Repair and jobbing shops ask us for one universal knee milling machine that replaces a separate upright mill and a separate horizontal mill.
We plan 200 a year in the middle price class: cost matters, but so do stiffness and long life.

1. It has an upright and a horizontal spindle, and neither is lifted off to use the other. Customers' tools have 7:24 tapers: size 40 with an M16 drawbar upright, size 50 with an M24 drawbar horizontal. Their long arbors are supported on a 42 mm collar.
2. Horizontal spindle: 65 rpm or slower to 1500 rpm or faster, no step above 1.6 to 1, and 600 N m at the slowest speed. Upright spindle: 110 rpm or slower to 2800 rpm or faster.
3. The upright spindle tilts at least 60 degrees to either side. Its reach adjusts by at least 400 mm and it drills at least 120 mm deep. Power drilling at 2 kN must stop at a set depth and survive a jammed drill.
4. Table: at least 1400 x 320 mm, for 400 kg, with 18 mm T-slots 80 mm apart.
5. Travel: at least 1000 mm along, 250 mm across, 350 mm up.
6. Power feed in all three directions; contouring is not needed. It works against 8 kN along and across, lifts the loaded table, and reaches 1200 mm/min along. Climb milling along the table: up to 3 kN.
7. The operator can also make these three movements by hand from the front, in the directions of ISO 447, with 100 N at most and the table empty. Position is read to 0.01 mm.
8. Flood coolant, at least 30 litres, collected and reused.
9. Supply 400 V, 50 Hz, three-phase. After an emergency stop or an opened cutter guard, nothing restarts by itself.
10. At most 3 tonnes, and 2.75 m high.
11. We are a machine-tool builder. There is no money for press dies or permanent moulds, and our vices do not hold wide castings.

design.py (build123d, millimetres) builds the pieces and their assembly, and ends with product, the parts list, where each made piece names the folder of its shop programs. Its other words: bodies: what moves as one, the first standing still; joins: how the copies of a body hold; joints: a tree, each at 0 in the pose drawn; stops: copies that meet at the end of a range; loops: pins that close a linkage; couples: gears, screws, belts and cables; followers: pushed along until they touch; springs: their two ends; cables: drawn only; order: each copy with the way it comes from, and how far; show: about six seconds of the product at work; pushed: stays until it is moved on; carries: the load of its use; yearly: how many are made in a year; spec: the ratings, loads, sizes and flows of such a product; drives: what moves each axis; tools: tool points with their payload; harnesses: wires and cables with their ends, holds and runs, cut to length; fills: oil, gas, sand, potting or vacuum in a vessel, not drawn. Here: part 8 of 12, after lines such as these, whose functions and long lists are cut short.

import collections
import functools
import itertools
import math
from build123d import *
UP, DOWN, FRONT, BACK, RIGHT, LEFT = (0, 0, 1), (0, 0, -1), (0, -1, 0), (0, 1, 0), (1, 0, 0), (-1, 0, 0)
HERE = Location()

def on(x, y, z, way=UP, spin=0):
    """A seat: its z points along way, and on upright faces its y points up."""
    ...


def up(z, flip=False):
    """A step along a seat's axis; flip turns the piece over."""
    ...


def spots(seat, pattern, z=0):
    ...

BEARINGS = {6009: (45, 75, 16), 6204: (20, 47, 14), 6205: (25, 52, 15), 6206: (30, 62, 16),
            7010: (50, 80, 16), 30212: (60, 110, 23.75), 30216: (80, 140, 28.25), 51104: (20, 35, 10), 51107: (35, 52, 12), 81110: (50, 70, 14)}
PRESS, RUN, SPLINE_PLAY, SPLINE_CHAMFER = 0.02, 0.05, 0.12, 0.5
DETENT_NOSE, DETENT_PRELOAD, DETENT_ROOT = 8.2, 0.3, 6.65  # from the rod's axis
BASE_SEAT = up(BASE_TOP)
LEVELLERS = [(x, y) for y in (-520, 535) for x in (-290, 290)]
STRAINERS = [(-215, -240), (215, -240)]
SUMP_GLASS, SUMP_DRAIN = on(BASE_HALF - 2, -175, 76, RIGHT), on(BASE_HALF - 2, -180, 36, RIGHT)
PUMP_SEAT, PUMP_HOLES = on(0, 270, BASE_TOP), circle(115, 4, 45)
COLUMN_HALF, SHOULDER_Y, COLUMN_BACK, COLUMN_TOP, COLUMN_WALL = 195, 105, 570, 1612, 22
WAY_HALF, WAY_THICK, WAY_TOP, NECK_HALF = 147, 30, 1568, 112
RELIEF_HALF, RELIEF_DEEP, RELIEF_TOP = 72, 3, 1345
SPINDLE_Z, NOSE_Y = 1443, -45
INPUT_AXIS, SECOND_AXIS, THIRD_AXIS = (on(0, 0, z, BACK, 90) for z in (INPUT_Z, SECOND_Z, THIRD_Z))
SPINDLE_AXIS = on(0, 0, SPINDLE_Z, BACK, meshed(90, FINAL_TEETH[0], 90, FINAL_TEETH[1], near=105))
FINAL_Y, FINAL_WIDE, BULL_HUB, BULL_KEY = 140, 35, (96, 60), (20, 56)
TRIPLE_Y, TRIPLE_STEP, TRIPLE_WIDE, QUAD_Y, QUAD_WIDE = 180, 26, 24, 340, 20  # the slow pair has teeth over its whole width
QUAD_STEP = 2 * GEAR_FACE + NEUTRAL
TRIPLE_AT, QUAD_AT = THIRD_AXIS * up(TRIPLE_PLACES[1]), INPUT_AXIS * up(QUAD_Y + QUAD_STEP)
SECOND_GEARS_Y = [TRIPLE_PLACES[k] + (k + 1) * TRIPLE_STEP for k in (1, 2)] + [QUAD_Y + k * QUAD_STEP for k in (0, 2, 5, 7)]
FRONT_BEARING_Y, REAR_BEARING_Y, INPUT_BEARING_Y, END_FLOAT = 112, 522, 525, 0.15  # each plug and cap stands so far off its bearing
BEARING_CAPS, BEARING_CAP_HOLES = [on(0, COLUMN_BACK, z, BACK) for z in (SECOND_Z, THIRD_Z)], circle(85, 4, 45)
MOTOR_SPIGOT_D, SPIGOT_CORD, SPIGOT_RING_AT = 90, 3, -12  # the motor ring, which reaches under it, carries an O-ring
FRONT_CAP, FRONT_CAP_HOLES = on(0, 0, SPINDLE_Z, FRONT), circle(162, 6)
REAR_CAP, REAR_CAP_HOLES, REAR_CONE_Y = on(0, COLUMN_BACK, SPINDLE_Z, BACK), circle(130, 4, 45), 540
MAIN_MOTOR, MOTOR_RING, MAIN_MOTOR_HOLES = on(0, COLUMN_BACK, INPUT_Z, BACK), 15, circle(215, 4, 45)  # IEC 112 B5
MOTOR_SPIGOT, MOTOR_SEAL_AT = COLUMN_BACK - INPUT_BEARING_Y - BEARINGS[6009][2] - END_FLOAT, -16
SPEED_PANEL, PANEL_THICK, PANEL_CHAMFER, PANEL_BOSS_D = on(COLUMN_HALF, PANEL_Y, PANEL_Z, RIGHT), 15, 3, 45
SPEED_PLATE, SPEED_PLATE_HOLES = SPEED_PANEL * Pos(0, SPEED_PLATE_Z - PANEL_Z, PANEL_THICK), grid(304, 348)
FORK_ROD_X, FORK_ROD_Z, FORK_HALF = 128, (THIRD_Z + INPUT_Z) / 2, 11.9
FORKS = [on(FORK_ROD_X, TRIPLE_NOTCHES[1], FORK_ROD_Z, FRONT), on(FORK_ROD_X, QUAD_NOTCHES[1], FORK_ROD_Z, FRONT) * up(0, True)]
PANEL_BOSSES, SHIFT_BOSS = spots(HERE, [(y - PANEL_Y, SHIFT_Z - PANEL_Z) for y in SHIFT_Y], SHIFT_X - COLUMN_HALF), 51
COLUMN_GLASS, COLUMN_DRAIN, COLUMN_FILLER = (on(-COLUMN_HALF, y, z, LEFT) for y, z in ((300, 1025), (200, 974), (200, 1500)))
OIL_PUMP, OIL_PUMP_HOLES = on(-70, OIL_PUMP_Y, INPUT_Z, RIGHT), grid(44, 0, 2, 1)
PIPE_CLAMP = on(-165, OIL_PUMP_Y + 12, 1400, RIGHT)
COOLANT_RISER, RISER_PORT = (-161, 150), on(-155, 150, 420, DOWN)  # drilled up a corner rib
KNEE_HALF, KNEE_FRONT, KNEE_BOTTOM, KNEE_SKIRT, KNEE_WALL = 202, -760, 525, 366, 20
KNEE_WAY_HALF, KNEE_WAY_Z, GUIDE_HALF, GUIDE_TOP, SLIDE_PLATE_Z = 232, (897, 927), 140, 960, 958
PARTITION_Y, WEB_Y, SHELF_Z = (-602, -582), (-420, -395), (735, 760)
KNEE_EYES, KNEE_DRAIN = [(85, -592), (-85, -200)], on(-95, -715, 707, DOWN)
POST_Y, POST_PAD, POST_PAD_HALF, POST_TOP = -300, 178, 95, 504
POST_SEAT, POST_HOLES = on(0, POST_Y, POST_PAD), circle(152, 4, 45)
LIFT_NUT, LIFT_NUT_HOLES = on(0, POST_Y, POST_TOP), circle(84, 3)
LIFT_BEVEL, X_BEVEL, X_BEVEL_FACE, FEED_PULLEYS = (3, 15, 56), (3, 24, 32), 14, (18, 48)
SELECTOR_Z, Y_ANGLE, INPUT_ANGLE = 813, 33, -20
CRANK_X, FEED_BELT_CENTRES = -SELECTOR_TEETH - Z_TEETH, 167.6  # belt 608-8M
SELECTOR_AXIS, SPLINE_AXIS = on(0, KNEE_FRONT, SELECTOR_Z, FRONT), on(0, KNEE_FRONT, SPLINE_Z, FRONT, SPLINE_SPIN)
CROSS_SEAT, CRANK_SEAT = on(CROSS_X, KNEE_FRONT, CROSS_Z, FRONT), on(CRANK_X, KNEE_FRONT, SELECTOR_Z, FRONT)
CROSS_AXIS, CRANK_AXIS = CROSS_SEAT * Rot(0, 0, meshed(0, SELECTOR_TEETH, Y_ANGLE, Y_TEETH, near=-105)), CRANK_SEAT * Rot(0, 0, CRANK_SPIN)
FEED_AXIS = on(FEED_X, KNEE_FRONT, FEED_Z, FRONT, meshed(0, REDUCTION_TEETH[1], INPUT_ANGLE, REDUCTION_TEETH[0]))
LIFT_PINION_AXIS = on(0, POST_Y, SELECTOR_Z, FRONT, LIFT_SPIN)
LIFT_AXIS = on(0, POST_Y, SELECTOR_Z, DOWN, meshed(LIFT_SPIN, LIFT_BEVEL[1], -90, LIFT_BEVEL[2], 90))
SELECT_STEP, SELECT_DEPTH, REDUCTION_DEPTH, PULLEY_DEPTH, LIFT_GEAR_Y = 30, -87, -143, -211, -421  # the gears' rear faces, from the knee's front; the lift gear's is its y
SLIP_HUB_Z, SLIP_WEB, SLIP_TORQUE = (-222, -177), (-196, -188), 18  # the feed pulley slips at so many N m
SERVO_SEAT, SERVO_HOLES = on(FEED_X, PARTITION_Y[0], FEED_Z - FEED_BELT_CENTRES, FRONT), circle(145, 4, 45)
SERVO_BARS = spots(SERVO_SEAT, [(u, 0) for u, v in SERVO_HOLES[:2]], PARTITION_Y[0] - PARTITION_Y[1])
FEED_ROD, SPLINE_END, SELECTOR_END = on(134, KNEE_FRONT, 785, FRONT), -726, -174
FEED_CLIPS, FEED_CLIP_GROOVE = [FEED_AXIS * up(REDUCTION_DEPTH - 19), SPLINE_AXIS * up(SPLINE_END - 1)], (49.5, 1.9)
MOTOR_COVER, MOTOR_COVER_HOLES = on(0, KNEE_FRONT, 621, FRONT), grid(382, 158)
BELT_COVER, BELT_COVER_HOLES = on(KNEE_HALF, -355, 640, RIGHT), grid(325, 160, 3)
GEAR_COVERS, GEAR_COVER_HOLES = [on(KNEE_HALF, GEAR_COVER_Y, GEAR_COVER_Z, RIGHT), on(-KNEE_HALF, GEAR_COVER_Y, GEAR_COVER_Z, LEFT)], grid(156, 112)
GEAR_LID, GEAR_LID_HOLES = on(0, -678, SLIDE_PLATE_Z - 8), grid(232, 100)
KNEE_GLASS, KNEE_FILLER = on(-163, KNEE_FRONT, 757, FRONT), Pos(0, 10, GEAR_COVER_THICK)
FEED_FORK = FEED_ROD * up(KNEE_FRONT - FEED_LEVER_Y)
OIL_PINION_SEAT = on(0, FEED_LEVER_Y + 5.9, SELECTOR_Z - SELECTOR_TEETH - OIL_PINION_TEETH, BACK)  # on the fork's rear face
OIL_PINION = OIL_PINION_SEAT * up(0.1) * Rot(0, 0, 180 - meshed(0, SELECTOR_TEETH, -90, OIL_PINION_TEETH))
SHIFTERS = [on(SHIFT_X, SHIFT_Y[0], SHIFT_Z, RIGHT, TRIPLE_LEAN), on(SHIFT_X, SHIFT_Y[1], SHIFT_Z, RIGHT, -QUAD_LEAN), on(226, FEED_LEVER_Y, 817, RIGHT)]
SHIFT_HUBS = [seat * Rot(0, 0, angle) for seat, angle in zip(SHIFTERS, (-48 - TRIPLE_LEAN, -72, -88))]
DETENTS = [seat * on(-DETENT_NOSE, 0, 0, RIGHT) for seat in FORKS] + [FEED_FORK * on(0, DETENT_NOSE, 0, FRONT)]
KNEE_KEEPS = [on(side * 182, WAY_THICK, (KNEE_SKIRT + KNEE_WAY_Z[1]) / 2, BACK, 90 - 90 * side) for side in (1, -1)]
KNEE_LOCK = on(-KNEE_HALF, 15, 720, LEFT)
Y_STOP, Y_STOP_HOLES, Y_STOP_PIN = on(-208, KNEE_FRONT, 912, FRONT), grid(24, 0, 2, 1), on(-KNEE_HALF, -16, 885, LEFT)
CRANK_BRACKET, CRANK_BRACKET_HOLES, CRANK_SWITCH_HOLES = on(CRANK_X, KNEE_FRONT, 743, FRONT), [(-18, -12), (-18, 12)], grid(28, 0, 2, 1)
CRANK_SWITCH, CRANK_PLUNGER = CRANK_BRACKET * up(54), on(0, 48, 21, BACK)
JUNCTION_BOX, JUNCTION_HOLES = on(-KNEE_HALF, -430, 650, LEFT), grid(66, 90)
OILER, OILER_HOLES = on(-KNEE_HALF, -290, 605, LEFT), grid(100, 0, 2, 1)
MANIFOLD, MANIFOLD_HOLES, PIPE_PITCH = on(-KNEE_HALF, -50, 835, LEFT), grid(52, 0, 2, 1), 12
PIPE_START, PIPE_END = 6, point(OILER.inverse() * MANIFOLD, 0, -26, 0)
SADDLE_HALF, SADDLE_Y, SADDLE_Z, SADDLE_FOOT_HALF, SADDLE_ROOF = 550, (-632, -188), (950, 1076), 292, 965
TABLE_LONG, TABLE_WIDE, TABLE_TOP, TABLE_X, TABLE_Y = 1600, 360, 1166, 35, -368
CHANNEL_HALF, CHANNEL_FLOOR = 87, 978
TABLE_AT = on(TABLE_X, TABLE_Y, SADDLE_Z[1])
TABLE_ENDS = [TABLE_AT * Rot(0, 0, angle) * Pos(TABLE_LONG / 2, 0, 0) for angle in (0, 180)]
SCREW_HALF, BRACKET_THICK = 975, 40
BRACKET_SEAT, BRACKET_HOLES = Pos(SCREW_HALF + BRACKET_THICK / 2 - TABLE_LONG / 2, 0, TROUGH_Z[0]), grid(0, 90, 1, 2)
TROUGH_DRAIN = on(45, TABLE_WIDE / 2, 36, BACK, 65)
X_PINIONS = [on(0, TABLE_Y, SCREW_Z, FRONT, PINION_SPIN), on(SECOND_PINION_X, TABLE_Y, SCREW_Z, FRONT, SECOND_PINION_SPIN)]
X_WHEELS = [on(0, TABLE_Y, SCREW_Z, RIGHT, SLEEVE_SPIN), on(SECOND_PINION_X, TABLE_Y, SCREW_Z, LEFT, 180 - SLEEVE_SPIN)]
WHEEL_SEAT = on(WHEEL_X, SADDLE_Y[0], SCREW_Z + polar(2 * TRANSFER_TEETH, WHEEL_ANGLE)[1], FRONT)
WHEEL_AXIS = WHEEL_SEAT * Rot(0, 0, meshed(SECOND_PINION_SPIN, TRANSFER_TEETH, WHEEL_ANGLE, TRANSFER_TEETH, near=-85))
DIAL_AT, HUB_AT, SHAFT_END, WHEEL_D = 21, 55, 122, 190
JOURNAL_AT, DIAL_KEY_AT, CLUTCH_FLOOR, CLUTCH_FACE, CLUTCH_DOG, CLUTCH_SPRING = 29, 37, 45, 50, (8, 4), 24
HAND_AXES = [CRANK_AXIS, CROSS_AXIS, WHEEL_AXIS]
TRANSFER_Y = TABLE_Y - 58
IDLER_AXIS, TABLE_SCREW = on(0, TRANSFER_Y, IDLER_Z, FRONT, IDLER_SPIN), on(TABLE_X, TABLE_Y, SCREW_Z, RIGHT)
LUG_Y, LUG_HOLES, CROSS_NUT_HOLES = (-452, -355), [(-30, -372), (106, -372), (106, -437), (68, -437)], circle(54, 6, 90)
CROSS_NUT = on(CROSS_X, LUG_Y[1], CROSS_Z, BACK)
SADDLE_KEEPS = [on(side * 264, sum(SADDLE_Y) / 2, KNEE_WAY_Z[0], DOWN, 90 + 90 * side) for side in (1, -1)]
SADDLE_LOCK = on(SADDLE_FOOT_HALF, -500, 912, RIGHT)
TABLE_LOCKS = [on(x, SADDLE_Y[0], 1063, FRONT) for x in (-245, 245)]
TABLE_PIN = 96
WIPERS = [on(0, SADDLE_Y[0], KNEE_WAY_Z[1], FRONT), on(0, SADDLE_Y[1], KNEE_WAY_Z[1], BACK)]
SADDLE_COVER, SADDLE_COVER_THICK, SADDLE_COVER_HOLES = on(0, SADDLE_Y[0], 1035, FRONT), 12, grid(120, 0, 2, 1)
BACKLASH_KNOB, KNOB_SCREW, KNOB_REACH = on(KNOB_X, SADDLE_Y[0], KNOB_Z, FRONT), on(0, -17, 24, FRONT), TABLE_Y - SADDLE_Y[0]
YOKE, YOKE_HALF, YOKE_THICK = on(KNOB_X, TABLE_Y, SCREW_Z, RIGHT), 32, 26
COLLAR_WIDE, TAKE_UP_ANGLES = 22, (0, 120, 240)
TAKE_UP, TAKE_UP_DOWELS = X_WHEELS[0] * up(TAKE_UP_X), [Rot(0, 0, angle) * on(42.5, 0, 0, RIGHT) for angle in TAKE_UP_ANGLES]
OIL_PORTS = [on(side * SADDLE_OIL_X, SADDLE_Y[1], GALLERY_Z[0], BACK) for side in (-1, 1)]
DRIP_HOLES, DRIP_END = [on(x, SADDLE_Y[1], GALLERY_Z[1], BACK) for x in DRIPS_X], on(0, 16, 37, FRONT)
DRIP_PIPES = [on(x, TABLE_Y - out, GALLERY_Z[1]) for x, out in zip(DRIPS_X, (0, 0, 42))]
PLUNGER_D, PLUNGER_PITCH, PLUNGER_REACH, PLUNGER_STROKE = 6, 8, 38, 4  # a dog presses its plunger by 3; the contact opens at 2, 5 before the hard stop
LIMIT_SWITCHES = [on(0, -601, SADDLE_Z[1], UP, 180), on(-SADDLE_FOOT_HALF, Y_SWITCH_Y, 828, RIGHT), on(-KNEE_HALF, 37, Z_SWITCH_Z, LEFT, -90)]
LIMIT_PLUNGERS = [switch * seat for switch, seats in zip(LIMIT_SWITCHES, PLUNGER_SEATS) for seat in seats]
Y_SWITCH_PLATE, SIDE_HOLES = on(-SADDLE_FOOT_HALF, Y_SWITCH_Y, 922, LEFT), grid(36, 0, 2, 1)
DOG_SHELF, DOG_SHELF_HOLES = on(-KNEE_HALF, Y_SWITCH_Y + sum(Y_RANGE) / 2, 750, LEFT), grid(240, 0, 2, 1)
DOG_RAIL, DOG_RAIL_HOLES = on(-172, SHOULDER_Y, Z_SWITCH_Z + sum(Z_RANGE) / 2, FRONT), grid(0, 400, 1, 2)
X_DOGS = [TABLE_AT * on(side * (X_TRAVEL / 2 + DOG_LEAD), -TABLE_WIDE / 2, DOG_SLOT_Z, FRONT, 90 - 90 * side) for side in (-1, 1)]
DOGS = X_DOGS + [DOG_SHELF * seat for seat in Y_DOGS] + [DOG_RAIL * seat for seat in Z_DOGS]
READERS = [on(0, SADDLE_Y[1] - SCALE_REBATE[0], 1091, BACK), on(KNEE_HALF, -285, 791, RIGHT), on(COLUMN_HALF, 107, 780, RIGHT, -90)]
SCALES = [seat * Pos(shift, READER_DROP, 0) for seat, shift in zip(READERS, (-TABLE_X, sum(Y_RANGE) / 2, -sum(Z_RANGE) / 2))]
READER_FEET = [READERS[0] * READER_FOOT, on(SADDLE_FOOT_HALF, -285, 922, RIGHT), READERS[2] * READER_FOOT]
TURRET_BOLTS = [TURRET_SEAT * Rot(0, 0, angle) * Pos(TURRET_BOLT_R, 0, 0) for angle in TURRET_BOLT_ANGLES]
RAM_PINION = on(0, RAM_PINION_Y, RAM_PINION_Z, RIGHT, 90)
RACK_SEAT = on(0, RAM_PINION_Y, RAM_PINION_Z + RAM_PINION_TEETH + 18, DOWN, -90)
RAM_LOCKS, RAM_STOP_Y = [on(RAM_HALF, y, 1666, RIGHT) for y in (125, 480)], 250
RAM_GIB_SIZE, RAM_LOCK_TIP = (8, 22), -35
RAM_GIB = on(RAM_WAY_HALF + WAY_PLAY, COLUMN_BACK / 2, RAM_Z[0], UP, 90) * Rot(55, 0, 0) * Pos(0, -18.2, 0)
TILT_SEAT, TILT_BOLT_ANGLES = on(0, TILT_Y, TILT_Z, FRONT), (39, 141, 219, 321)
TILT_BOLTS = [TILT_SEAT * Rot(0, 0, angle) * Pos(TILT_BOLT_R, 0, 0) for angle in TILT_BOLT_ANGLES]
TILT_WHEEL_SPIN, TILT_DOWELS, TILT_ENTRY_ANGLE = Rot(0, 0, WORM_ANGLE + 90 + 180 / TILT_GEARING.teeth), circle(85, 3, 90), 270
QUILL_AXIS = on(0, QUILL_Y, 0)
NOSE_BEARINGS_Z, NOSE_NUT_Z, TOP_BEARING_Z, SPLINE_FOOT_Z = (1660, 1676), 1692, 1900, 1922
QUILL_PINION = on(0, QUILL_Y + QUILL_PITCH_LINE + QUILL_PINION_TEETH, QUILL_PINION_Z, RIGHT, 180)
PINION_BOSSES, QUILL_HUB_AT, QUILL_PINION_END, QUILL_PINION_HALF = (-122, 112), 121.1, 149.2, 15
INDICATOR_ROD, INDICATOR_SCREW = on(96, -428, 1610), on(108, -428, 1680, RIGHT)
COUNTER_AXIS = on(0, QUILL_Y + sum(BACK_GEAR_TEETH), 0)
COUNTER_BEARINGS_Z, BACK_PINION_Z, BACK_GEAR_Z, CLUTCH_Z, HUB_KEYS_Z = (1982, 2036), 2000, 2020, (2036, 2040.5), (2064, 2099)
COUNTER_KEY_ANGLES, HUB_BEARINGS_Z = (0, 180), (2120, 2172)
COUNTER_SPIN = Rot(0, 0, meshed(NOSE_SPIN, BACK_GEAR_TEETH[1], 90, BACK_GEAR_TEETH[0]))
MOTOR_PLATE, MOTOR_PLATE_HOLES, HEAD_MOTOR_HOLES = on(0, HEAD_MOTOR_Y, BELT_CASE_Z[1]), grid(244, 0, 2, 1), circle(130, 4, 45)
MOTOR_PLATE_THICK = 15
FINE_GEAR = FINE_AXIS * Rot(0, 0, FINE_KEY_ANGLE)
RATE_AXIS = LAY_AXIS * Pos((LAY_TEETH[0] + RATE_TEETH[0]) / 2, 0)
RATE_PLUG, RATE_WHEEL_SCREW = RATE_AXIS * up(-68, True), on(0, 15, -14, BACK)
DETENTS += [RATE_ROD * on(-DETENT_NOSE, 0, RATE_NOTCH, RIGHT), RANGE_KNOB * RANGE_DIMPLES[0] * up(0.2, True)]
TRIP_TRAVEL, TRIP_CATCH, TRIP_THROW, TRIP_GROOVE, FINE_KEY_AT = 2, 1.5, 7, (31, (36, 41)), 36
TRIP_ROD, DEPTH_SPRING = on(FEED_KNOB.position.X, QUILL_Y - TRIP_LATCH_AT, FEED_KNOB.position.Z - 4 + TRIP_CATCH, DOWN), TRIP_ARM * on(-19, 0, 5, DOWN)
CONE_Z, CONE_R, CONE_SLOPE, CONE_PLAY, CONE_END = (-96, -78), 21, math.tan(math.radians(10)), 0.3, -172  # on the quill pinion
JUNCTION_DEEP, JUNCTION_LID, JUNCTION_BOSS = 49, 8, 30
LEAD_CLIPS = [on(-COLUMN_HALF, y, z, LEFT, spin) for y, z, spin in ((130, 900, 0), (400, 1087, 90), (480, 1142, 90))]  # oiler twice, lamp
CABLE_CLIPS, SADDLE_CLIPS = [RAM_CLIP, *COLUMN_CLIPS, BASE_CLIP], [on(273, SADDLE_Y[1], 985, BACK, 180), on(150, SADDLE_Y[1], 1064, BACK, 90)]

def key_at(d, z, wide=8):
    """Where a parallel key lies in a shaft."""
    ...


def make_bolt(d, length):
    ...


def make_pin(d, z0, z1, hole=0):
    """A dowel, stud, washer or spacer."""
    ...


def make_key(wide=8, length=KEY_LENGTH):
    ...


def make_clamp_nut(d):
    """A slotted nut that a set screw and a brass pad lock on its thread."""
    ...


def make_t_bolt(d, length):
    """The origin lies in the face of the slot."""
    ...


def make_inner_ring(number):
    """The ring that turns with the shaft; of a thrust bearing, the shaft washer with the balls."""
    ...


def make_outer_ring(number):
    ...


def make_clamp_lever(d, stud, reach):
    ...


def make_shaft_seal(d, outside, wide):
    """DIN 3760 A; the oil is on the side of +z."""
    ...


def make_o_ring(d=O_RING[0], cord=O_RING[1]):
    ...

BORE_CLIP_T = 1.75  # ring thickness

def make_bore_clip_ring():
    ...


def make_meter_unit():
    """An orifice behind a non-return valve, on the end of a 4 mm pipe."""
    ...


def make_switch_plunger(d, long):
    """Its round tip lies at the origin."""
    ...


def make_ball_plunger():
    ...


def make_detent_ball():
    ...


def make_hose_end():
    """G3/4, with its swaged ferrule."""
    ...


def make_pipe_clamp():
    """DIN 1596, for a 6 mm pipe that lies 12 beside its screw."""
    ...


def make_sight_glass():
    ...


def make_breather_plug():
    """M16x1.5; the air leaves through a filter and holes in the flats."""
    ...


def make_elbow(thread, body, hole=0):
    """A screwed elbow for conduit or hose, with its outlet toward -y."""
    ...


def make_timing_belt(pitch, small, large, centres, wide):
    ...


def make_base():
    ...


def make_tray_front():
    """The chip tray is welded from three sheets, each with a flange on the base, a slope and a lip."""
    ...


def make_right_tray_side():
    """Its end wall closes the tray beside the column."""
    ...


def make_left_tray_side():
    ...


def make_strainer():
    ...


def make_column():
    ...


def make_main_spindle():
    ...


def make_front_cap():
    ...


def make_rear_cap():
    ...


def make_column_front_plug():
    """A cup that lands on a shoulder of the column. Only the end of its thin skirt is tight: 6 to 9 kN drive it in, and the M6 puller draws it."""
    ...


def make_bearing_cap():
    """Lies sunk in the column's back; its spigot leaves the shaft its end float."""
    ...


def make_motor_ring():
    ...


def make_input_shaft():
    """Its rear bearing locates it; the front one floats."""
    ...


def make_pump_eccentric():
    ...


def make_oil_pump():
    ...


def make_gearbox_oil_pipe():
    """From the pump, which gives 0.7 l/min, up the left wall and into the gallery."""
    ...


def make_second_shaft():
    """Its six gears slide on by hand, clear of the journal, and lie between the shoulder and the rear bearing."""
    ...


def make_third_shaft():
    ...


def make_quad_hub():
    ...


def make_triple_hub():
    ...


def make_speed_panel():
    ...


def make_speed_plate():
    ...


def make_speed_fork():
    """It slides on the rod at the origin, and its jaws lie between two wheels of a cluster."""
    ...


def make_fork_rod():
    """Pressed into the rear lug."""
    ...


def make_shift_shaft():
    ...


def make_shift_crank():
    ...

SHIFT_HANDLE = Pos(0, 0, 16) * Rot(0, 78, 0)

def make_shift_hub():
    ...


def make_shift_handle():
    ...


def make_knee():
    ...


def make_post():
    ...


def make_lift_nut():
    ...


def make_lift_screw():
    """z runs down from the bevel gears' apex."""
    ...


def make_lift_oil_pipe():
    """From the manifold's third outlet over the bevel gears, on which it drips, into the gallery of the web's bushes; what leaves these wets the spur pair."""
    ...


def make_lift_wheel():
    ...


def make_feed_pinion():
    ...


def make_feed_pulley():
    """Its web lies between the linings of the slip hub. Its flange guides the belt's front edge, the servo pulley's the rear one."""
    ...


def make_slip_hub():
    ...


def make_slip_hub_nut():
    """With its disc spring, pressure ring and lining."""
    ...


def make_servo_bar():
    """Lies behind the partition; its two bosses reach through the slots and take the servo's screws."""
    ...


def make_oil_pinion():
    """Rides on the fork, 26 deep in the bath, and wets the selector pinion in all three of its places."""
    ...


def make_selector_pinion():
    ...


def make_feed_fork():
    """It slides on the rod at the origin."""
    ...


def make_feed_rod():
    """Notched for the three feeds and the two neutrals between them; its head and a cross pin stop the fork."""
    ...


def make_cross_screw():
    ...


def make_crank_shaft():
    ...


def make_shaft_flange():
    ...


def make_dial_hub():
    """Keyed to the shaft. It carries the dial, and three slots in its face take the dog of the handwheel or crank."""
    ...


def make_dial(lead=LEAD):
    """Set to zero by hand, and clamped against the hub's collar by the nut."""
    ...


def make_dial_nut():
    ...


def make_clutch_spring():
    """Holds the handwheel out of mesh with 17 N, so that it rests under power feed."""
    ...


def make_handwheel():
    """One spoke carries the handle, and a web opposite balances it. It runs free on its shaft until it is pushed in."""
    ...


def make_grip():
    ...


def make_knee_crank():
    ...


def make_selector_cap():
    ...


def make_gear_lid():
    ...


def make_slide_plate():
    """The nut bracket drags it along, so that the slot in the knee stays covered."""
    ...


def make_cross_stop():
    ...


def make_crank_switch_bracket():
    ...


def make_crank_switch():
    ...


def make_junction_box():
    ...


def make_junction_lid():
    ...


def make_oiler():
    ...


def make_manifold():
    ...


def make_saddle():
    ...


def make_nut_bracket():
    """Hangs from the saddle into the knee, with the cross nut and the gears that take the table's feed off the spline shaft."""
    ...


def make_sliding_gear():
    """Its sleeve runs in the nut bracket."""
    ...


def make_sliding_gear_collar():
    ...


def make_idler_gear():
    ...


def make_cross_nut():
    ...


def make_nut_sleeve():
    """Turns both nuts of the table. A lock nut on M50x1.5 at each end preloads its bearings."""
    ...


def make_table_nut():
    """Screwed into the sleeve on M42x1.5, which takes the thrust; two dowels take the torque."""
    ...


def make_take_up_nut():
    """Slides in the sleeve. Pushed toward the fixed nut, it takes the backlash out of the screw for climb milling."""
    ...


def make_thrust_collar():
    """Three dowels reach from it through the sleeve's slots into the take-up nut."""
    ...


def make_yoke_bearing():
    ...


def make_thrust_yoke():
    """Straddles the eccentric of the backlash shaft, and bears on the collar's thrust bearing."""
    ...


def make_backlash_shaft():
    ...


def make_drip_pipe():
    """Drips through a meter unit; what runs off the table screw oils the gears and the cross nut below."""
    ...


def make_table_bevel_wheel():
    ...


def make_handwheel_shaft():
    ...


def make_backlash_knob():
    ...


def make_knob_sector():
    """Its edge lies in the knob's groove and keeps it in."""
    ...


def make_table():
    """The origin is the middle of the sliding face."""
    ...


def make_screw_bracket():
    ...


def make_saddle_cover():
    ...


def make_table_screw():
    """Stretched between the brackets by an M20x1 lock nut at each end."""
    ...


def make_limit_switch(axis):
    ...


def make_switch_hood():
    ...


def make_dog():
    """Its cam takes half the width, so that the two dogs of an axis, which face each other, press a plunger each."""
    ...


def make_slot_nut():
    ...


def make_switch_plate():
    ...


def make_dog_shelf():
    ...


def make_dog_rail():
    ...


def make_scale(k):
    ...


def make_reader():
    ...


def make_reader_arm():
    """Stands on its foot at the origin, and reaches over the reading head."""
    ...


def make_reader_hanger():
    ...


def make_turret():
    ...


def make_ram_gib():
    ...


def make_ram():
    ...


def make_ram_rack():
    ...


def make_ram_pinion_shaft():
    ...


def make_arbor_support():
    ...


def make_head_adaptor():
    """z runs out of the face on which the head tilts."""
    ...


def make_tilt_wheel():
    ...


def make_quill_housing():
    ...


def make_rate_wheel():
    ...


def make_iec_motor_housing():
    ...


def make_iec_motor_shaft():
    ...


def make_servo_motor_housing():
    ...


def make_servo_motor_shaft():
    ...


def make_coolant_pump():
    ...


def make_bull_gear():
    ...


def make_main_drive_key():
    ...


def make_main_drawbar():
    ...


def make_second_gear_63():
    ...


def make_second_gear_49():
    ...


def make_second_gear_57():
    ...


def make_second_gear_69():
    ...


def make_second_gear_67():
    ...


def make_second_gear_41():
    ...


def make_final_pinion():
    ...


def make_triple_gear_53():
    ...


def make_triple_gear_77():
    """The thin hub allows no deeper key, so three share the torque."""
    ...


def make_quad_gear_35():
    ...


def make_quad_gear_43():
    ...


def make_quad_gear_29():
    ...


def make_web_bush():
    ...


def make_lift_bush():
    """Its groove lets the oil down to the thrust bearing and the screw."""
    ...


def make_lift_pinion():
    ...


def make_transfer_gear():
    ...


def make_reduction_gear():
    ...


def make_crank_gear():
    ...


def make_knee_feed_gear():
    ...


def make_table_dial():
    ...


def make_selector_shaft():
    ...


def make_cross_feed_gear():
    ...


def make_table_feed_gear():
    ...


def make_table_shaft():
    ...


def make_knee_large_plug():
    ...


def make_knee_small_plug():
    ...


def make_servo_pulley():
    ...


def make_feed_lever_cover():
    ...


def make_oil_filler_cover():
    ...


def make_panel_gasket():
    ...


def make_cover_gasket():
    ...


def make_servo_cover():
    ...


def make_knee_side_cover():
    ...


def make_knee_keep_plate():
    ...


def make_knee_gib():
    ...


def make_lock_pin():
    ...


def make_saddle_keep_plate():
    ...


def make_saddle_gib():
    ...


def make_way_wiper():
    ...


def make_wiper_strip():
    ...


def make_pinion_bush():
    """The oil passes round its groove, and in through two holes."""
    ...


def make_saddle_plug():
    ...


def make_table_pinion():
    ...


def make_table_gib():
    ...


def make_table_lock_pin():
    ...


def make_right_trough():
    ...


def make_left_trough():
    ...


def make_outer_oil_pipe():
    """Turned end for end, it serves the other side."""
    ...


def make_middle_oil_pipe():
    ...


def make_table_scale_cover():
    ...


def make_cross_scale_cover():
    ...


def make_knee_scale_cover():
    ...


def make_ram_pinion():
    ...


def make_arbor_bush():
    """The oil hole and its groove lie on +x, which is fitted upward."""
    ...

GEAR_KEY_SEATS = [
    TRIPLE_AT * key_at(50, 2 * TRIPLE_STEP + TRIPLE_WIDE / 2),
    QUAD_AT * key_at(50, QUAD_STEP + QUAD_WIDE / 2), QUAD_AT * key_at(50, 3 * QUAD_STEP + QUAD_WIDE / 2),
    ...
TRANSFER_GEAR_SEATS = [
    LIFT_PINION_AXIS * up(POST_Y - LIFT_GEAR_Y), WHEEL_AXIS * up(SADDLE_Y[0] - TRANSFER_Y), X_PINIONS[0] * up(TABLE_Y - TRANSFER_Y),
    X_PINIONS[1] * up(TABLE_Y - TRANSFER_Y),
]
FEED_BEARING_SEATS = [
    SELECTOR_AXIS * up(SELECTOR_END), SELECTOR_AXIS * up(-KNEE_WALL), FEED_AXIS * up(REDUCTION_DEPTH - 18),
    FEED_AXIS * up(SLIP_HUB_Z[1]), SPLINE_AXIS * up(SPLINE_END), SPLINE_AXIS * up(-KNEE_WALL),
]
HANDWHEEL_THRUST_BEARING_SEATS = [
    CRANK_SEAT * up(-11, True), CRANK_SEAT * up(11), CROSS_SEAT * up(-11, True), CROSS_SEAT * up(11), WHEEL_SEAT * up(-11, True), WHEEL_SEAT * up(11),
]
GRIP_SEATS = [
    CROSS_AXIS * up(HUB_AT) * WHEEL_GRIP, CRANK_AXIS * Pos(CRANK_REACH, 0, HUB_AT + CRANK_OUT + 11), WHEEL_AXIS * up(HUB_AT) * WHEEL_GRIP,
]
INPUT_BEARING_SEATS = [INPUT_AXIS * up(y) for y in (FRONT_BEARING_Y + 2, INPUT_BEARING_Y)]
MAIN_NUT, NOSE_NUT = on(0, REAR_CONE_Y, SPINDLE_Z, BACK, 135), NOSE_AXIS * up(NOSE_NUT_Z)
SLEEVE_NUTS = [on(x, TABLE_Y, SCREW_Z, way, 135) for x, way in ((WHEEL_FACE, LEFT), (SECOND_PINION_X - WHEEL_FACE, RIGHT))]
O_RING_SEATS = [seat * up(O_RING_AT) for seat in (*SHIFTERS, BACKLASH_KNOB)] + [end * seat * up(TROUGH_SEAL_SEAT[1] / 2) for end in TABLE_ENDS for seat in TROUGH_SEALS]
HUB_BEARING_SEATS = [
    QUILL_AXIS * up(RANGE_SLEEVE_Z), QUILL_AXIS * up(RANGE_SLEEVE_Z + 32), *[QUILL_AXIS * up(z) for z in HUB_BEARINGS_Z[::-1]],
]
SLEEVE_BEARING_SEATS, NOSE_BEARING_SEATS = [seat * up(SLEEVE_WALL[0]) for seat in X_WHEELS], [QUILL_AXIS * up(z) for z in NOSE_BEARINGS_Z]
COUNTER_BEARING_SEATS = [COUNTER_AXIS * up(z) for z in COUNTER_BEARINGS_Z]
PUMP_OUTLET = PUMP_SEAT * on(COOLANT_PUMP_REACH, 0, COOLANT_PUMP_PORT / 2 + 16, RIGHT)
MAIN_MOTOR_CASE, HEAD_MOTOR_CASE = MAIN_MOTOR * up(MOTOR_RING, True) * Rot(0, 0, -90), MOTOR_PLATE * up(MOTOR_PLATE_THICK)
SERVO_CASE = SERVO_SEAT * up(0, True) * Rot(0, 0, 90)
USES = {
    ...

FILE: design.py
    "Key 6x20": {
        "Lift pinion key": [LIFT_PINION_AXIS * key_at(20, 133, 6)],
        "Feed pulley key": [FEED_AXIS * key_at(20, PULLEY_DEPTH + 14, 6)],
        "Handwheel gear key": [WHEEL_AXIS * key_at(20, SADDLE_Y[0] - TRANSFER_Y + 12, 6)],
        "Table pinion key": [seat * key_at(20, 70, 6) for seat in X_PINIONS],
        "Ram pinion key": [RAM_PINION * key_at(20, 0, 6)],
        "Quill hub key": [QUILL_PINION * key_at(22, QUILL_HUB_AT + 14, 6)],
        "Cone key": [QUILL_PINION * key_at(20, CONE_Z[0] + 6, 6)],
        "Fine gear key": [FINE_GEAR * key_at(22, FINE_KEY_AT, 6)],
        "Countershaft key": [COUNTER_AXIS * COUNTER_SPIN * Rot(0, 0, angle) * key_at(20, HUB_KEYS_Z[0], 6) for angle in COUNTER_KEY_ANGLES],
    },
    "Bearing 6204 outer": {"Feed bearing outer": FEED_BEARING_SEATS, "Countershaft bearing outer": COUNTER_BEARING_SEATS, "Input front bearing outer": INPUT_BEARING_SEATS[:1]},
    "Bearing 6204 inner": {"Feed bearing inner": FEED_BEARING_SEATS, "Countershaft bearing inner": COUNTER_BEARING_SEATS, "Input front bearing inner": INPUT_BEARING_SEATS[:1]},
    "Bearing 6009 outer": {"Hub bearing outer": HUB_BEARING_SEATS, "Quill top bearing outer": [QUILL_AXIS * up(TOP_BEARING_Z)], "Input rear bearing outer": INPUT_BEARING_SEATS[1:]},
    "Bearing 6009 inner": {"Hub bearing inner": HUB_BEARING_SEATS, "Quill top bearing inner": [QUILL_AXIS * up(TOP_BEARING_Z)], "Input rear bearing inner": INPUT_BEARING_SEATS[1:]},
    "Bearing 7010 outer": {"Nut sleeve bearing outer": SLEEVE_BEARING_SEATS, "Nose bearing outer": NOSE_BEARING_SEATS},
    "Bearing 7010 inner": {"Nut sleeve bearing inner": SLEEVE_BEARING_SEATS, "Nose bearing inner": NOSE_BEARING_SEATS},
    "Lock nut M20": {
        "Thrust bearing nut": [axis * up(DIAL_AT) for axis in HAND_AXES],
        "Table screw nut": [TABLE_SCREW * up(side * (SCREW_HALF + BRACKET_THICK), side < 0) for side in (1, -1)],
        "Lift wheel nut": [LIFT_AXIS * up(20, True)],
    },
    "Lock nut M50": {"Sleeve nut": SLEEVE_NUTS, "Nose bearing nut": [NOSE_NUT]},
    "Indicator rod": {"Indicator rod": [INDICATOR_ROD], "Trip rod": [TRIP_ROD]},
    "Clamping lever": {
        "Lock lever": [KNEE_LOCK * up(10) * Rot(0, 0, -70), SADDLE_LOCK * up(5) * Rot(0, 0, -70), *[seat * up(5) * Rot(0, 0, a) for seat, a in zip(TABLE_LOCKS, (-110, -75))]],
        "Motor lock lever": [MOTOR_PLATE * Pos(*MOTOR_PLATE_HOLES[1], MOTOR_PLATE_THICK) * Rot(0, 0, 80)],
    },
}


def seats_of(part):
    return [at for seats in USES[part].values() for at in seats]


if __name__ == "__main__":
    assembly = Compound(children=[
        HERE * make_base(),  # Base-1
        *[at * make_pin(16, -190, 0) for at in spots(up(190), LEVELLERS)],  # Levelling screw
        *[at * make_sight_glass() for at in (SUMP_GLASS, KNEE_GLASS, COLUMN_GLASS)],  # Sight glass
        *[at * make_bolt(16, 12) for at in (SUMP_DRAIN, KNEE_DRAIN, COLUMN_DRAIN, RATE_PLUG)],  # Drain plug
        *[at * make_breather_plug() for at in (GEAR_COVERS[1] * KNEE_FILLER, COLUMN_FILLER)],  # Breather plug
        *[at * make_strainer() for at in spots(BASE_SEAT, STRAINERS, -2)],  # Strainer
        PUMP_SEAT * make_coolant_pump(),  # Coolant pump-1
        HERE * make_column(),  # Column-1
        *[at * make_hose_end() for at in (PUMP_OUTLET, RISER_PORT)],  # Hose end
        OIL_PUMP * make_oil_pump(),  # Oil pump-1
        OIL_PUMP * make_pin(10 - RUN, 16, 50),  # Oil pump plunger-1
        HERE * make_gearbox_oil_pipe(),  # Gearbox oil pipe-1
        *[at * make_pipe_clamp() for at in (PIPE_CLAMP, *SADDLE_CLIPS, *LEAD_CLIPS)],  # Pipe clamp
        HERE * make_tray_front(),  # Tray front-1
        HERE * make_right_tray_side(),  # Right tray side-1
        HERE * make_left_tray_side(),  # Left tray side-1
        POST_SEAT * make_post(),  # Post-1
        LIFT_NUT * make_lift_nut(),  # Lift nut-1

        SPINDLE_AXIS * up(FINAL_Y) * make_bull_gear(),  # Bull gear-1
        SPINDLE_AXIS * make_main_spindle(),  # Main spindle-1
        FRONT_CAP * make_front_cap(),  # Front cap-1
        FRONT_CAP * up(9, True) * make_shaft_seal(100, 120, 10),  # Front spindle seal-1
        SPINDLE_AXIS * up(2 + BEARINGS[30216][2], True) * make_outer_ring(30216),  # Front spindle bearing outer-1
        SPINDLE_AXIS * up(2 + BEARINGS[30216][2], True) * make_inner_ring(30216),  # Front spindle bearing inner-1
        SPINDLE_AXIS * key_at(70, FINAL_Y + BULL_HUB[1] / 2, BULL_KEY[0]) * make_key(*BULL_KEY),  # Bull gear key-1
        *[SPINDLE_AXIS * up(NOSE_Y, True) * Rot(0, 0, a) * Pos(49.5, 0, -12.5) * make_main_drive_key() for a in (0, 180)],  # Main drive key
        SPINDLE_AXIS * up(REAR_CONE_Y - BEARINGS[30212][2]) * make_outer_ring(30212),  # Rear spindle bearing outer-1
        SPINDLE_AXIS * up(REAR_CONE_Y - BEARINGS[30212][2]) * make_inner_ring(30212),  # Rear spindle bearing inner-1
        MAIN_NUT * make_clamp_nut(60),  # Main spindle nut-1
        REAR_CAP * make_rear_cap(),  # Rear cap-1
        *[at * make_shaft_seal(50, 72, 8) for at in (REAR_CAP * up(0, True), MAIN_MOTOR * up(MOTOR_SEAL_AT, True))],  # Rear seal
        SPINDLE_AXIS * up(COLUMN_BACK + 6) * make_main_drawbar(),  # Main drawbar-1
        SECOND_AXIS * up(SECOND_GEARS_Y[5]) * make_second_gear_63(),  # Second gear 63-1
        SECOND_AXIS * up(SECOND_GEARS_Y[4]) * make_second_gear_49(),  # Second gear 49-1
        SECOND_AXIS * up(SECOND_GEARS_Y[3]) * make_second_gear_57(),  # Second gear 57-1
        SECOND_AXIS * up(SECOND_GEARS_Y[2]) * make_second_gear_69(),  # Second gear 69-1
        SECOND_AXIS * up(SECOND_GEARS_Y[1]) * make_second_gear_67(),  # Second gear 67-1
        SECOND_AXIS * up(SECOND_GEARS_Y[0]) * make_second_gear_41(),  # Second gear 41-1
        SECOND_AXIS * make_second_shaft(),  # Second shaft-1
        *[at * make_key(8) for at in GEAR_KEY_SEATS],  # Gear key
        THIRD_AXIS * up(FINAL_Y) * make_final_pinion(),  # Final pinion-1
        TRIPLE_AT * make_triple_hub(),  # Triple hub-1
        TRIPLE_AT * up(2 * TRIPLE_STEP) * make_triple_gear_53(),  # Triple gear 53-1
        TRIPLE_AT * make_triple_gear_77(),  # Triple gear 77-1
        THIRD_AXIS * make_third_shaft(),  # Third shaft-1
        QUAD_AT * make_quad_hub(),  # Quad hub-1
        QUAD_AT * up(QUAD_STEP) * make_quad_gear_35(),  # Quad gear 35-1
        QUAD_AT * up(3 * QUAD_STEP) * make_quad_gear_43(),  # Quad gear 43-1
        QUAD_AT * up(4 * QUAD_STEP) * make_quad_gear_29(),  # Quad gear 29-1
        INPUT_AXIS * make_input_shaft(),  # Input shaft-1
        INPUT_AXIS * make_pump_eccentric(),  # Pump eccentric-1
        *[axis * up(y) * make_outer_ring(6206) for y in (FRONT_BEARING_Y, REAR_BEARING_Y) for axis in (SECOND_AXIS, THIRD_AXIS)],  # Gearbox bearing outer
        *[axis * up(y) * make_inner_ring(6206) for y in (FRONT_BEARING_Y, REAR_BEARING_Y) for axis in (SECOND_AXIS, THIRD_AXIS)],  # Gearbox bearing inner
        *[axis * up(RELIEF_DEEP, True) * make_column_front_plug() for axis in (INPUT_AXIS, SECOND_AXIS, THIRD_AXIS)],  # Column front plug
        *[at * make_bearing_cap() for at in BEARING_CAPS],  # Bearing cap
        MAIN_MOTOR * up(SPIGOT_RING_AT) * make_o_ring(MOTOR_SPIGOT_D - 5, SPIGOT_CORD),  # Motor O-ring-1
        MAIN_MOTOR * make_motor_ring(),  # Motor ring-1
        *[at * make_pin(12, -60, 0) for at in spots(MAIN_MOTOR * up(-20, True), MAIN_MOTOR_HOLES)],  # Main motor stud
        MAIN_MOTOR_CASE * make_iec_motor_housing(),  # Main motor-1
        MAIN_MOTOR * up(MOTOR_RING, True) * Rot(0, 0, 180) * make_iec_motor_shaft(),  # Main motor shaft-1
        SPEED_PANEL * make_speed_panel(),  # Speed panel-1
        SPEED_PANEL * make_panel_gasket(),  # Panel gasket-1
        SPEED_PLATE * make_speed_plate(),  # Speed plate-1
        *[at * make_shift_shaft() for at in SHIFTERS],  # Shift shaft
        *[at * make_o_ring() for at in O_RING_SEATS],  # O-ring
        *[seat * up(-SHIFT_BOSS - 12) * make_shift_crank() for seat in SHIFTERS],  # Shift crank
        *[at * make_shift_hub() for at in SHIFT_HUBS],  # Shift hub
        *[seat * SHIFT_HANDLE * make_shift_handle() for seat in SHIFT_HUBS],  # Shift handle
        *[at * make_speed_fork() for at in FORKS],  # Speed fork
        *[at * make_ball_plunger() for at in DETENTS],  # Ball plunger
        *[seat * up(-DETENT_PRELOAD) * make_detent_ball() for seat in DETENTS],  # Detent ball
        on(FORK_ROD_X, 0, FORK_ROD_Z, BACK) * make_fork_rod(),  # Fork rod-1

        HERE * make_knee(),  # Knee-1
        *[seat * up(KNEE_FRONT - PARTITION_Y[0] - 7) * make_shaft_seal(25, 47, 7) for seat in (CRANK_SEAT, CROSS_SEAT)],  # Knee seal
        *[at * make_web_bush() for at in [LIFT_PINION_AXIS * up(POST_Y - WEB_Y[1], True), CRANK_SEAT * up(KNEE_FRONT - WEB_Y[1], True)]],  # Web bush
        LIFT_AXIS * up(SELECTOR_Z - SHELF_Z[1], True) * make_lift_bush(),  # Lift bush-1
        HERE * make_lift_oil_pipe(),  # Lift oil pipe-1

        LIFT_PINION_AXIS * make_lift_pinion(),  # Lift pinion-1
        *[at * make_transfer_gear() for at in TRANSFER_GEAR_SEATS],  # Transfer gear
        LIFT_AXIS * make_lift_wheel(),  # Lift wheel-1
        LIFT_AXIS * make_lift_screw(),  # Lift screw-1
        LIFT_AXIS * up(SELECTOR_Z - SHELF_Z[0]) * make_outer_ring(51107),  # Lift thrust bearing outer-1
        LIFT_AXIS * up(SELECTOR_Z - SHELF_Z[0]) * make_inner_ring(51107),  # Lift thrust bearing inner-1
        SELECTOR_AXIS * up(REDUCTION_DEPTH) * make_reduction_gear(),  # Reduction gear-1
        FEED_FORK * make_feed_fork(),  # Feed fork-1
        OIL_PINION * make_oil_pinion(),  # Oil pinion-1
        FEED_ROD * make_feed_rod(),  # Feed rod-1
        SELECTOR_AXIS * up(SELECT_DEPTH) * make_selector_pinion(),  # Selector pinion-1
        CRANK_AXIS * up(KNEE_FRONT - LIFT_GEAR_Y) * make_crank_gear(),  # Crank gear-1
        CRANK_AXIS * up(SELECT_DEPTH + SELECT_STEP) * make_knee_feed_gear(),  # Knee feed gear-1
        CRANK_AXIS * make_crank_shaft(),  # Crank shaft-1
        SELECTOR_AXIS * make_selector_shaft(),  # Selector shaft-1
        FEED_AXIS * make_feed_pinion(),  # Feed pinion-1
        *[at * up(-BORE_CLIP_T / 2) * make_bore_clip_ring() for at in FEED_CLIPS],  # Feed circlip
        FEED_AXIS * make_slip_hub(),  # Slip hub-1
        FEED_AXIS * make_slip_hub_nut(),  # Slip hub nut-1
        FEED_AXIS * up(PULLEY_DEPTH) * make_feed_pulley(),  # Feed pulley-1
        HERE * make_nut_bracket(),  # Nut bracket-1
        CROSS_NUT * make_cross_nut(),  # Cross nut-1
        IDLER_AXIS * make_idler_gear(),  # Idler gear-1
        SPLINE_AXIS * up(KNEE_FRONT - TRANSFER_Y) * make_sliding_gear(),  # Sliding gear-1
        SPLINE_AXIS * up(KNEE_FRONT - LUG_Y[1]) * make_sliding_gear_collar(),  # Sliding gear collar-1
        CROSS_AXIS * up(SELECT_DEPTH - SELECT_STEP) * make_cross_feed_gear(),  # Cross feed gear-1
        CROSS_AXIS * make_cross_screw(),  # Cross screw-1
        SPLINE_AXIS * up(SELECT_DEPTH) * make_table_feed_gear(),  # Table feed gear-1
        SPLINE_AXIS * make_table_shaft(),  # Table shaft-1
        SPLINE_AXIS * make_knee_large_plug(),  # Knee large plug-1
        *[at * make_knee_small_plug() for at in [FEED_AXIS, FEED_ROD]],  # Knee small plug
        SELECTOR_AXIS * make_selector_cap(),  # Selector cap-1
        SERVO_CASE * make_servo_motor_housing(),  # Feed servo-1
        SERVO_SEAT * up(0, True) * Rot(0, 0, -90) * make_servo_motor_shaft(),  # Feed servo shaft-1
        SERVO_SEAT * up(-53) * make_servo_pulley(),  # Servo pulley-1
        *[at * make_servo_bar() for at in SERVO_BARS],  # Servo bar
        SERVO_SEAT * Rot(0, 0, 90) * up(-49) * make_timing_belt(8, *FEED_PULLEYS, FEED_BELT_CENTRES, 20),  # Feed belt-1
        GEAR_LID * make_gear_lid(),  # Gear lid-1
        up(SLIDE_PLATE_Z) * make_slide_plate(),  # Slide plate-1
        GEAR_COVERS[0] * make_feed_lever_cover(),  # Feed lever cover-1
        GEAR_COVERS[1] * make_oil_filler_cover(),  # Oil filler cover-1
        *[at * make_cover_gasket() for at in GEAR_COVERS],  # Cover gasket
        MOTOR_COVER * make_servo_cover(),  # Servo cover-1
        BELT_COVER * make_knee_side_cover(),  # Knee side cover-1
        *[at * make_outer_ring(51104) for at in HANDWHEEL_THRUST_BEARING_SEATS],  # Handwheel thrust bearing outer
        *[at * make_inner_ring(51104) for at in HANDWHEEL_THRUST_BEARING_SEATS],  # Handwheel thrust bearing inner
        *[at * make_shaft_flange() for at in (CRANK_SEAT, CROSS_SEAT, WHEEL_SEAT)],  # Shaft flange
        *[at * make_dial_hub() for at in HAND_AXES],  # Dial hub
        *[axis * up(DIAL_AT) * make_dial() for axis in HAND_AXES[:2]],  # Dial
        WHEEL_AXIS * up(DIAL_AT) * make_table_dial(),  # Table dial-1
        *[at * make_dial_nut() for at in HAND_AXES],  # Dial nut
        *[axis * up(CLUTCH_FLOOR) * make_clutch_spring() for axis in HAND_AXES[1:]],  # Clutch spring
        CRANK_BRACKET * make_crank_switch_bracket(),  # Crank switch bracket-1
        CRANK_SWITCH * make_crank_switch(),  # Crank switch-1
        CRANK_SWITCH * CRANK_PLUNGER * make_switch_plunger(12, 24),  # Crank switch plunger-1
        *[at * make_knee_keep_plate() for at in KNEE_KEEPS],  # Knee keep plate
        HERE * make_knee_gib(),  # Knee gib-1
        *[at * make_lock_pin() for at in (KNEE_LOCK * up(WAY_HALF - KNEE_HALF), SADDLE_LOCK * up(KNEE_WAY_HALF - SADDLE_FOOT_HALF))],  # Lock pin

        HERE * make_saddle(),  # Saddle-1
        *[at * make_saddle_keep_plate() for at in SADDLE_KEEPS],  # Saddle keep plate
        HERE * make_saddle_gib(),  # Saddle gib-1
        *[at * make_handwheel() for at in (CROSS_AXIS * up(HUB_AT), WHEEL_AXIS * up(HUB_AT))],  # Handwheel
        *[at * make_pin(24, 0, 2, 8.4) for at in (CROSS_AXIS * up(SHAFT_END), WHEEL_AXIS * up(SHAFT_END), QUILL_PINION * up(QUILL_PINION_END), FEED_AXIS * up(SLIP_HUB_Z[0], True), OIL_PINION_SEAT * up(12))],  # End washer
        *[at * make_grip() for at in GRIP_SEATS],  # Grip
        CRANK_AXIS * up(HUB_AT) * make_knee_crank(),  # Knee crank-1
        *[at * make_way_wiper() for at in WIPERS],  # Way wiper
        *[seat * up(3) * make_wiper_strip() for seat in WIPERS],  # Wiper strip
        Y_STOP * make_cross_stop(),  # Cross stop-1
        *[seat * up(CHANNEL_HALF, True) * make_pinion_bush() for seat in X_PINIONS],  # Pinion bush
        X_PINIONS[1] * up(TABLE_Y - SADDLE_Y[0]) * make_saddle_plug(),  # Saddle plug-1
        WHEEL_AXIS * make_handwheel_shaft(),  # Handwheel shaft-1
        *[at * make_table_pinion() for at in X_PINIONS],  # Table pinion
        *[at * make_table_bevel_wheel() for at in X_WHEELS],  # Table bevel wheel
        X_WHEELS[0] * make_nut_sleeve(),  # Nut sleeve-1
        X_WHEELS[0] * make_table_nut(),  # Table nut-1
        TAKE_UP * make_take_up_nut(),  # Take up nut-1
        TAKE_UP * make_thrust_collar(),  # Thrust collar-1
        TAKE_UP * up(COLLAR_WIDE / 2) * make_yoke_bearing(),  # Yoke bearing-1
        YOKE * make_thrust_yoke(),  # Thrust yoke-1
        BACKLASH_KNOB * make_backlash_shaft(),  # Backlash shaft-1
        *[at * make_drip_pipe() for at in DRIP_PIPES],  # Drip pipe
        *[seat * DRIP_END * make_meter_unit() for seat in DRIP_PIPES],  # Meter unit
        OIL_PORTS[0] * Rot(0, 0, 90) * make_elbow(8, 10),  # Oil elbow-1
        SADDLE_COVER * make_saddle_cover(),  # Saddle cover-1
        BACKLASH_KNOB * make_backlash_knob(),  # Backlash knob-1
        BACKLASH_KNOB * make_knob_sector(),  # Knob sector-1

        TABLE_SCREW * make_table_screw(),  # Table screw-1
        TABLE_AT * make_table(),  # Table-1
        HERE * make_table_gib(),  # Table gib-1
        *[seat * up(-25 - TABLE_PIN) * make_table_lock_pin() for seat in TABLE_LOCKS],  # Table lock pin
        *[at * make_slot_nut() for at in X_DOGS],  # Slot nut
        *[at * make_dog() for at in DOGS],  # Dog
        TABLE_ENDS[0] * make_right_trough(),  # Right trough-1
        TABLE_ENDS[1] * make_left_trough(),  # Left trough-1
        *[end * BRACKET_SEAT * make_screw_bracket() for end in TABLE_ENDS],  # Screw bracket
        TABLE_ENDS[0] * TROUGH_DRAIN * make_elbow(20, 26),  # Drain elbow-1

        *[at * make_limit_switch(0) for at in LIMIT_SWITCHES[:2]],  # Limit switch
        LIMIT_SWITCHES[2] * make_limit_switch(2),  # Knee limit switch-1
        *[at * make_switch_plunger(PLUNGER_D, 23) for at in LIMIT_PLUNGERS],  # Limit plunger
        LIMIT_SWITCHES[0] * make_switch_hood(),  # Switch hood-1
        Y_SWITCH_PLATE * make_switch_plate(),  # Switch plate-1
        OILER * make_oiler(),  # Oiler-1
        *[OILER * at * make_outer_oil_pipe() for at in (HERE, Pos(PIPE_END[0], PIPE_START + PIPE_END[1]) * Rot(0, 0, 180))],  # Outer oil pipe
        OILER * make_middle_oil_pipe(),  # Middle oil pipe-1
        MANIFOLD * make_manifold(),  # Oil manifold-1
        DOG_SHELF * make_dog_shelf(),  # Dog shelf-1
        JUNCTION_BOX * make_junction_box(),  # Junction box-1
        JUNCTION_BOX * up(JUNCTION_DEEP) * make_junction_lid(),  # Junction box lid-1
        DOG_RAIL * make_dog_rail(),  # Dog rail-1
        SCALES[0] * make_scale(0),  # Table scale-1
        *[at * make_reader() for at in READERS],  # Reading head
        SCALES[0] * make_table_scale_cover(),  # Table scale cover-1
        SCALES[1] * make_scale(1),  # Cross scale-1
        SCALES[1] * make_cross_scale_cover(),  # Cross scale cover-1
        *[at * make_reader_arm() for at in READER_FEET[::2]],  # Reader arm
        READER_FEET[1] * make_reader_hanger(),  # Reader hanger-1
        SCALES[2] * make_scale(2),  # Knee scale-1
        SCALES[2] * make_knee_scale_cover(),  # Knee scale cover-1

        *[seat * make_t_bolt(16, 70) for seat in TURRET_BOLTS],  # Turret bolt
        HERE * make_turret(),  # Turret-1
        RAM_PINION * up(-12) * make_ram_pinion(),  # Ram pinion-1
        HERE * make_ram(),  # Ram-1
        RACK_SEAT * make_ram_rack(),  # Ram rack-1
        RAM_PINION * make_ram_pinion_shaft(),  # Ram pinion shaft-1
        RAM_GIB * make_ram_gib(),  # Ram gib-1
        *[seat * up(RAM_LOCK_TIP + 70) * Rot(0, 0, -125) * make_clamp_lever(10, 70, 85) for seat in RAM_LOCKS],  # Ram lock lever
        HERE * make_arbor_support(),  # Arbor support-1
        on(0, 0, SPINDLE_Z, BACK, 90) * make_arbor_bush(),  # Arbor bush-1
        TILT_SEAT * make_head_adaptor(),  # Head adaptor-1
        TILT_SEAT * TILT_WHEEL_SPIN * make_tilt_wheel(),  # Tilt wheel-1

        *[seat * make_t_bolt(12, 220) for seat in TILT_BOLTS],  # Head bolt
        HERE * make_quill_housing(),  # Quill housing-1
        RATE_AXIS * make_rate_wheel(),  # Rate wheel-1
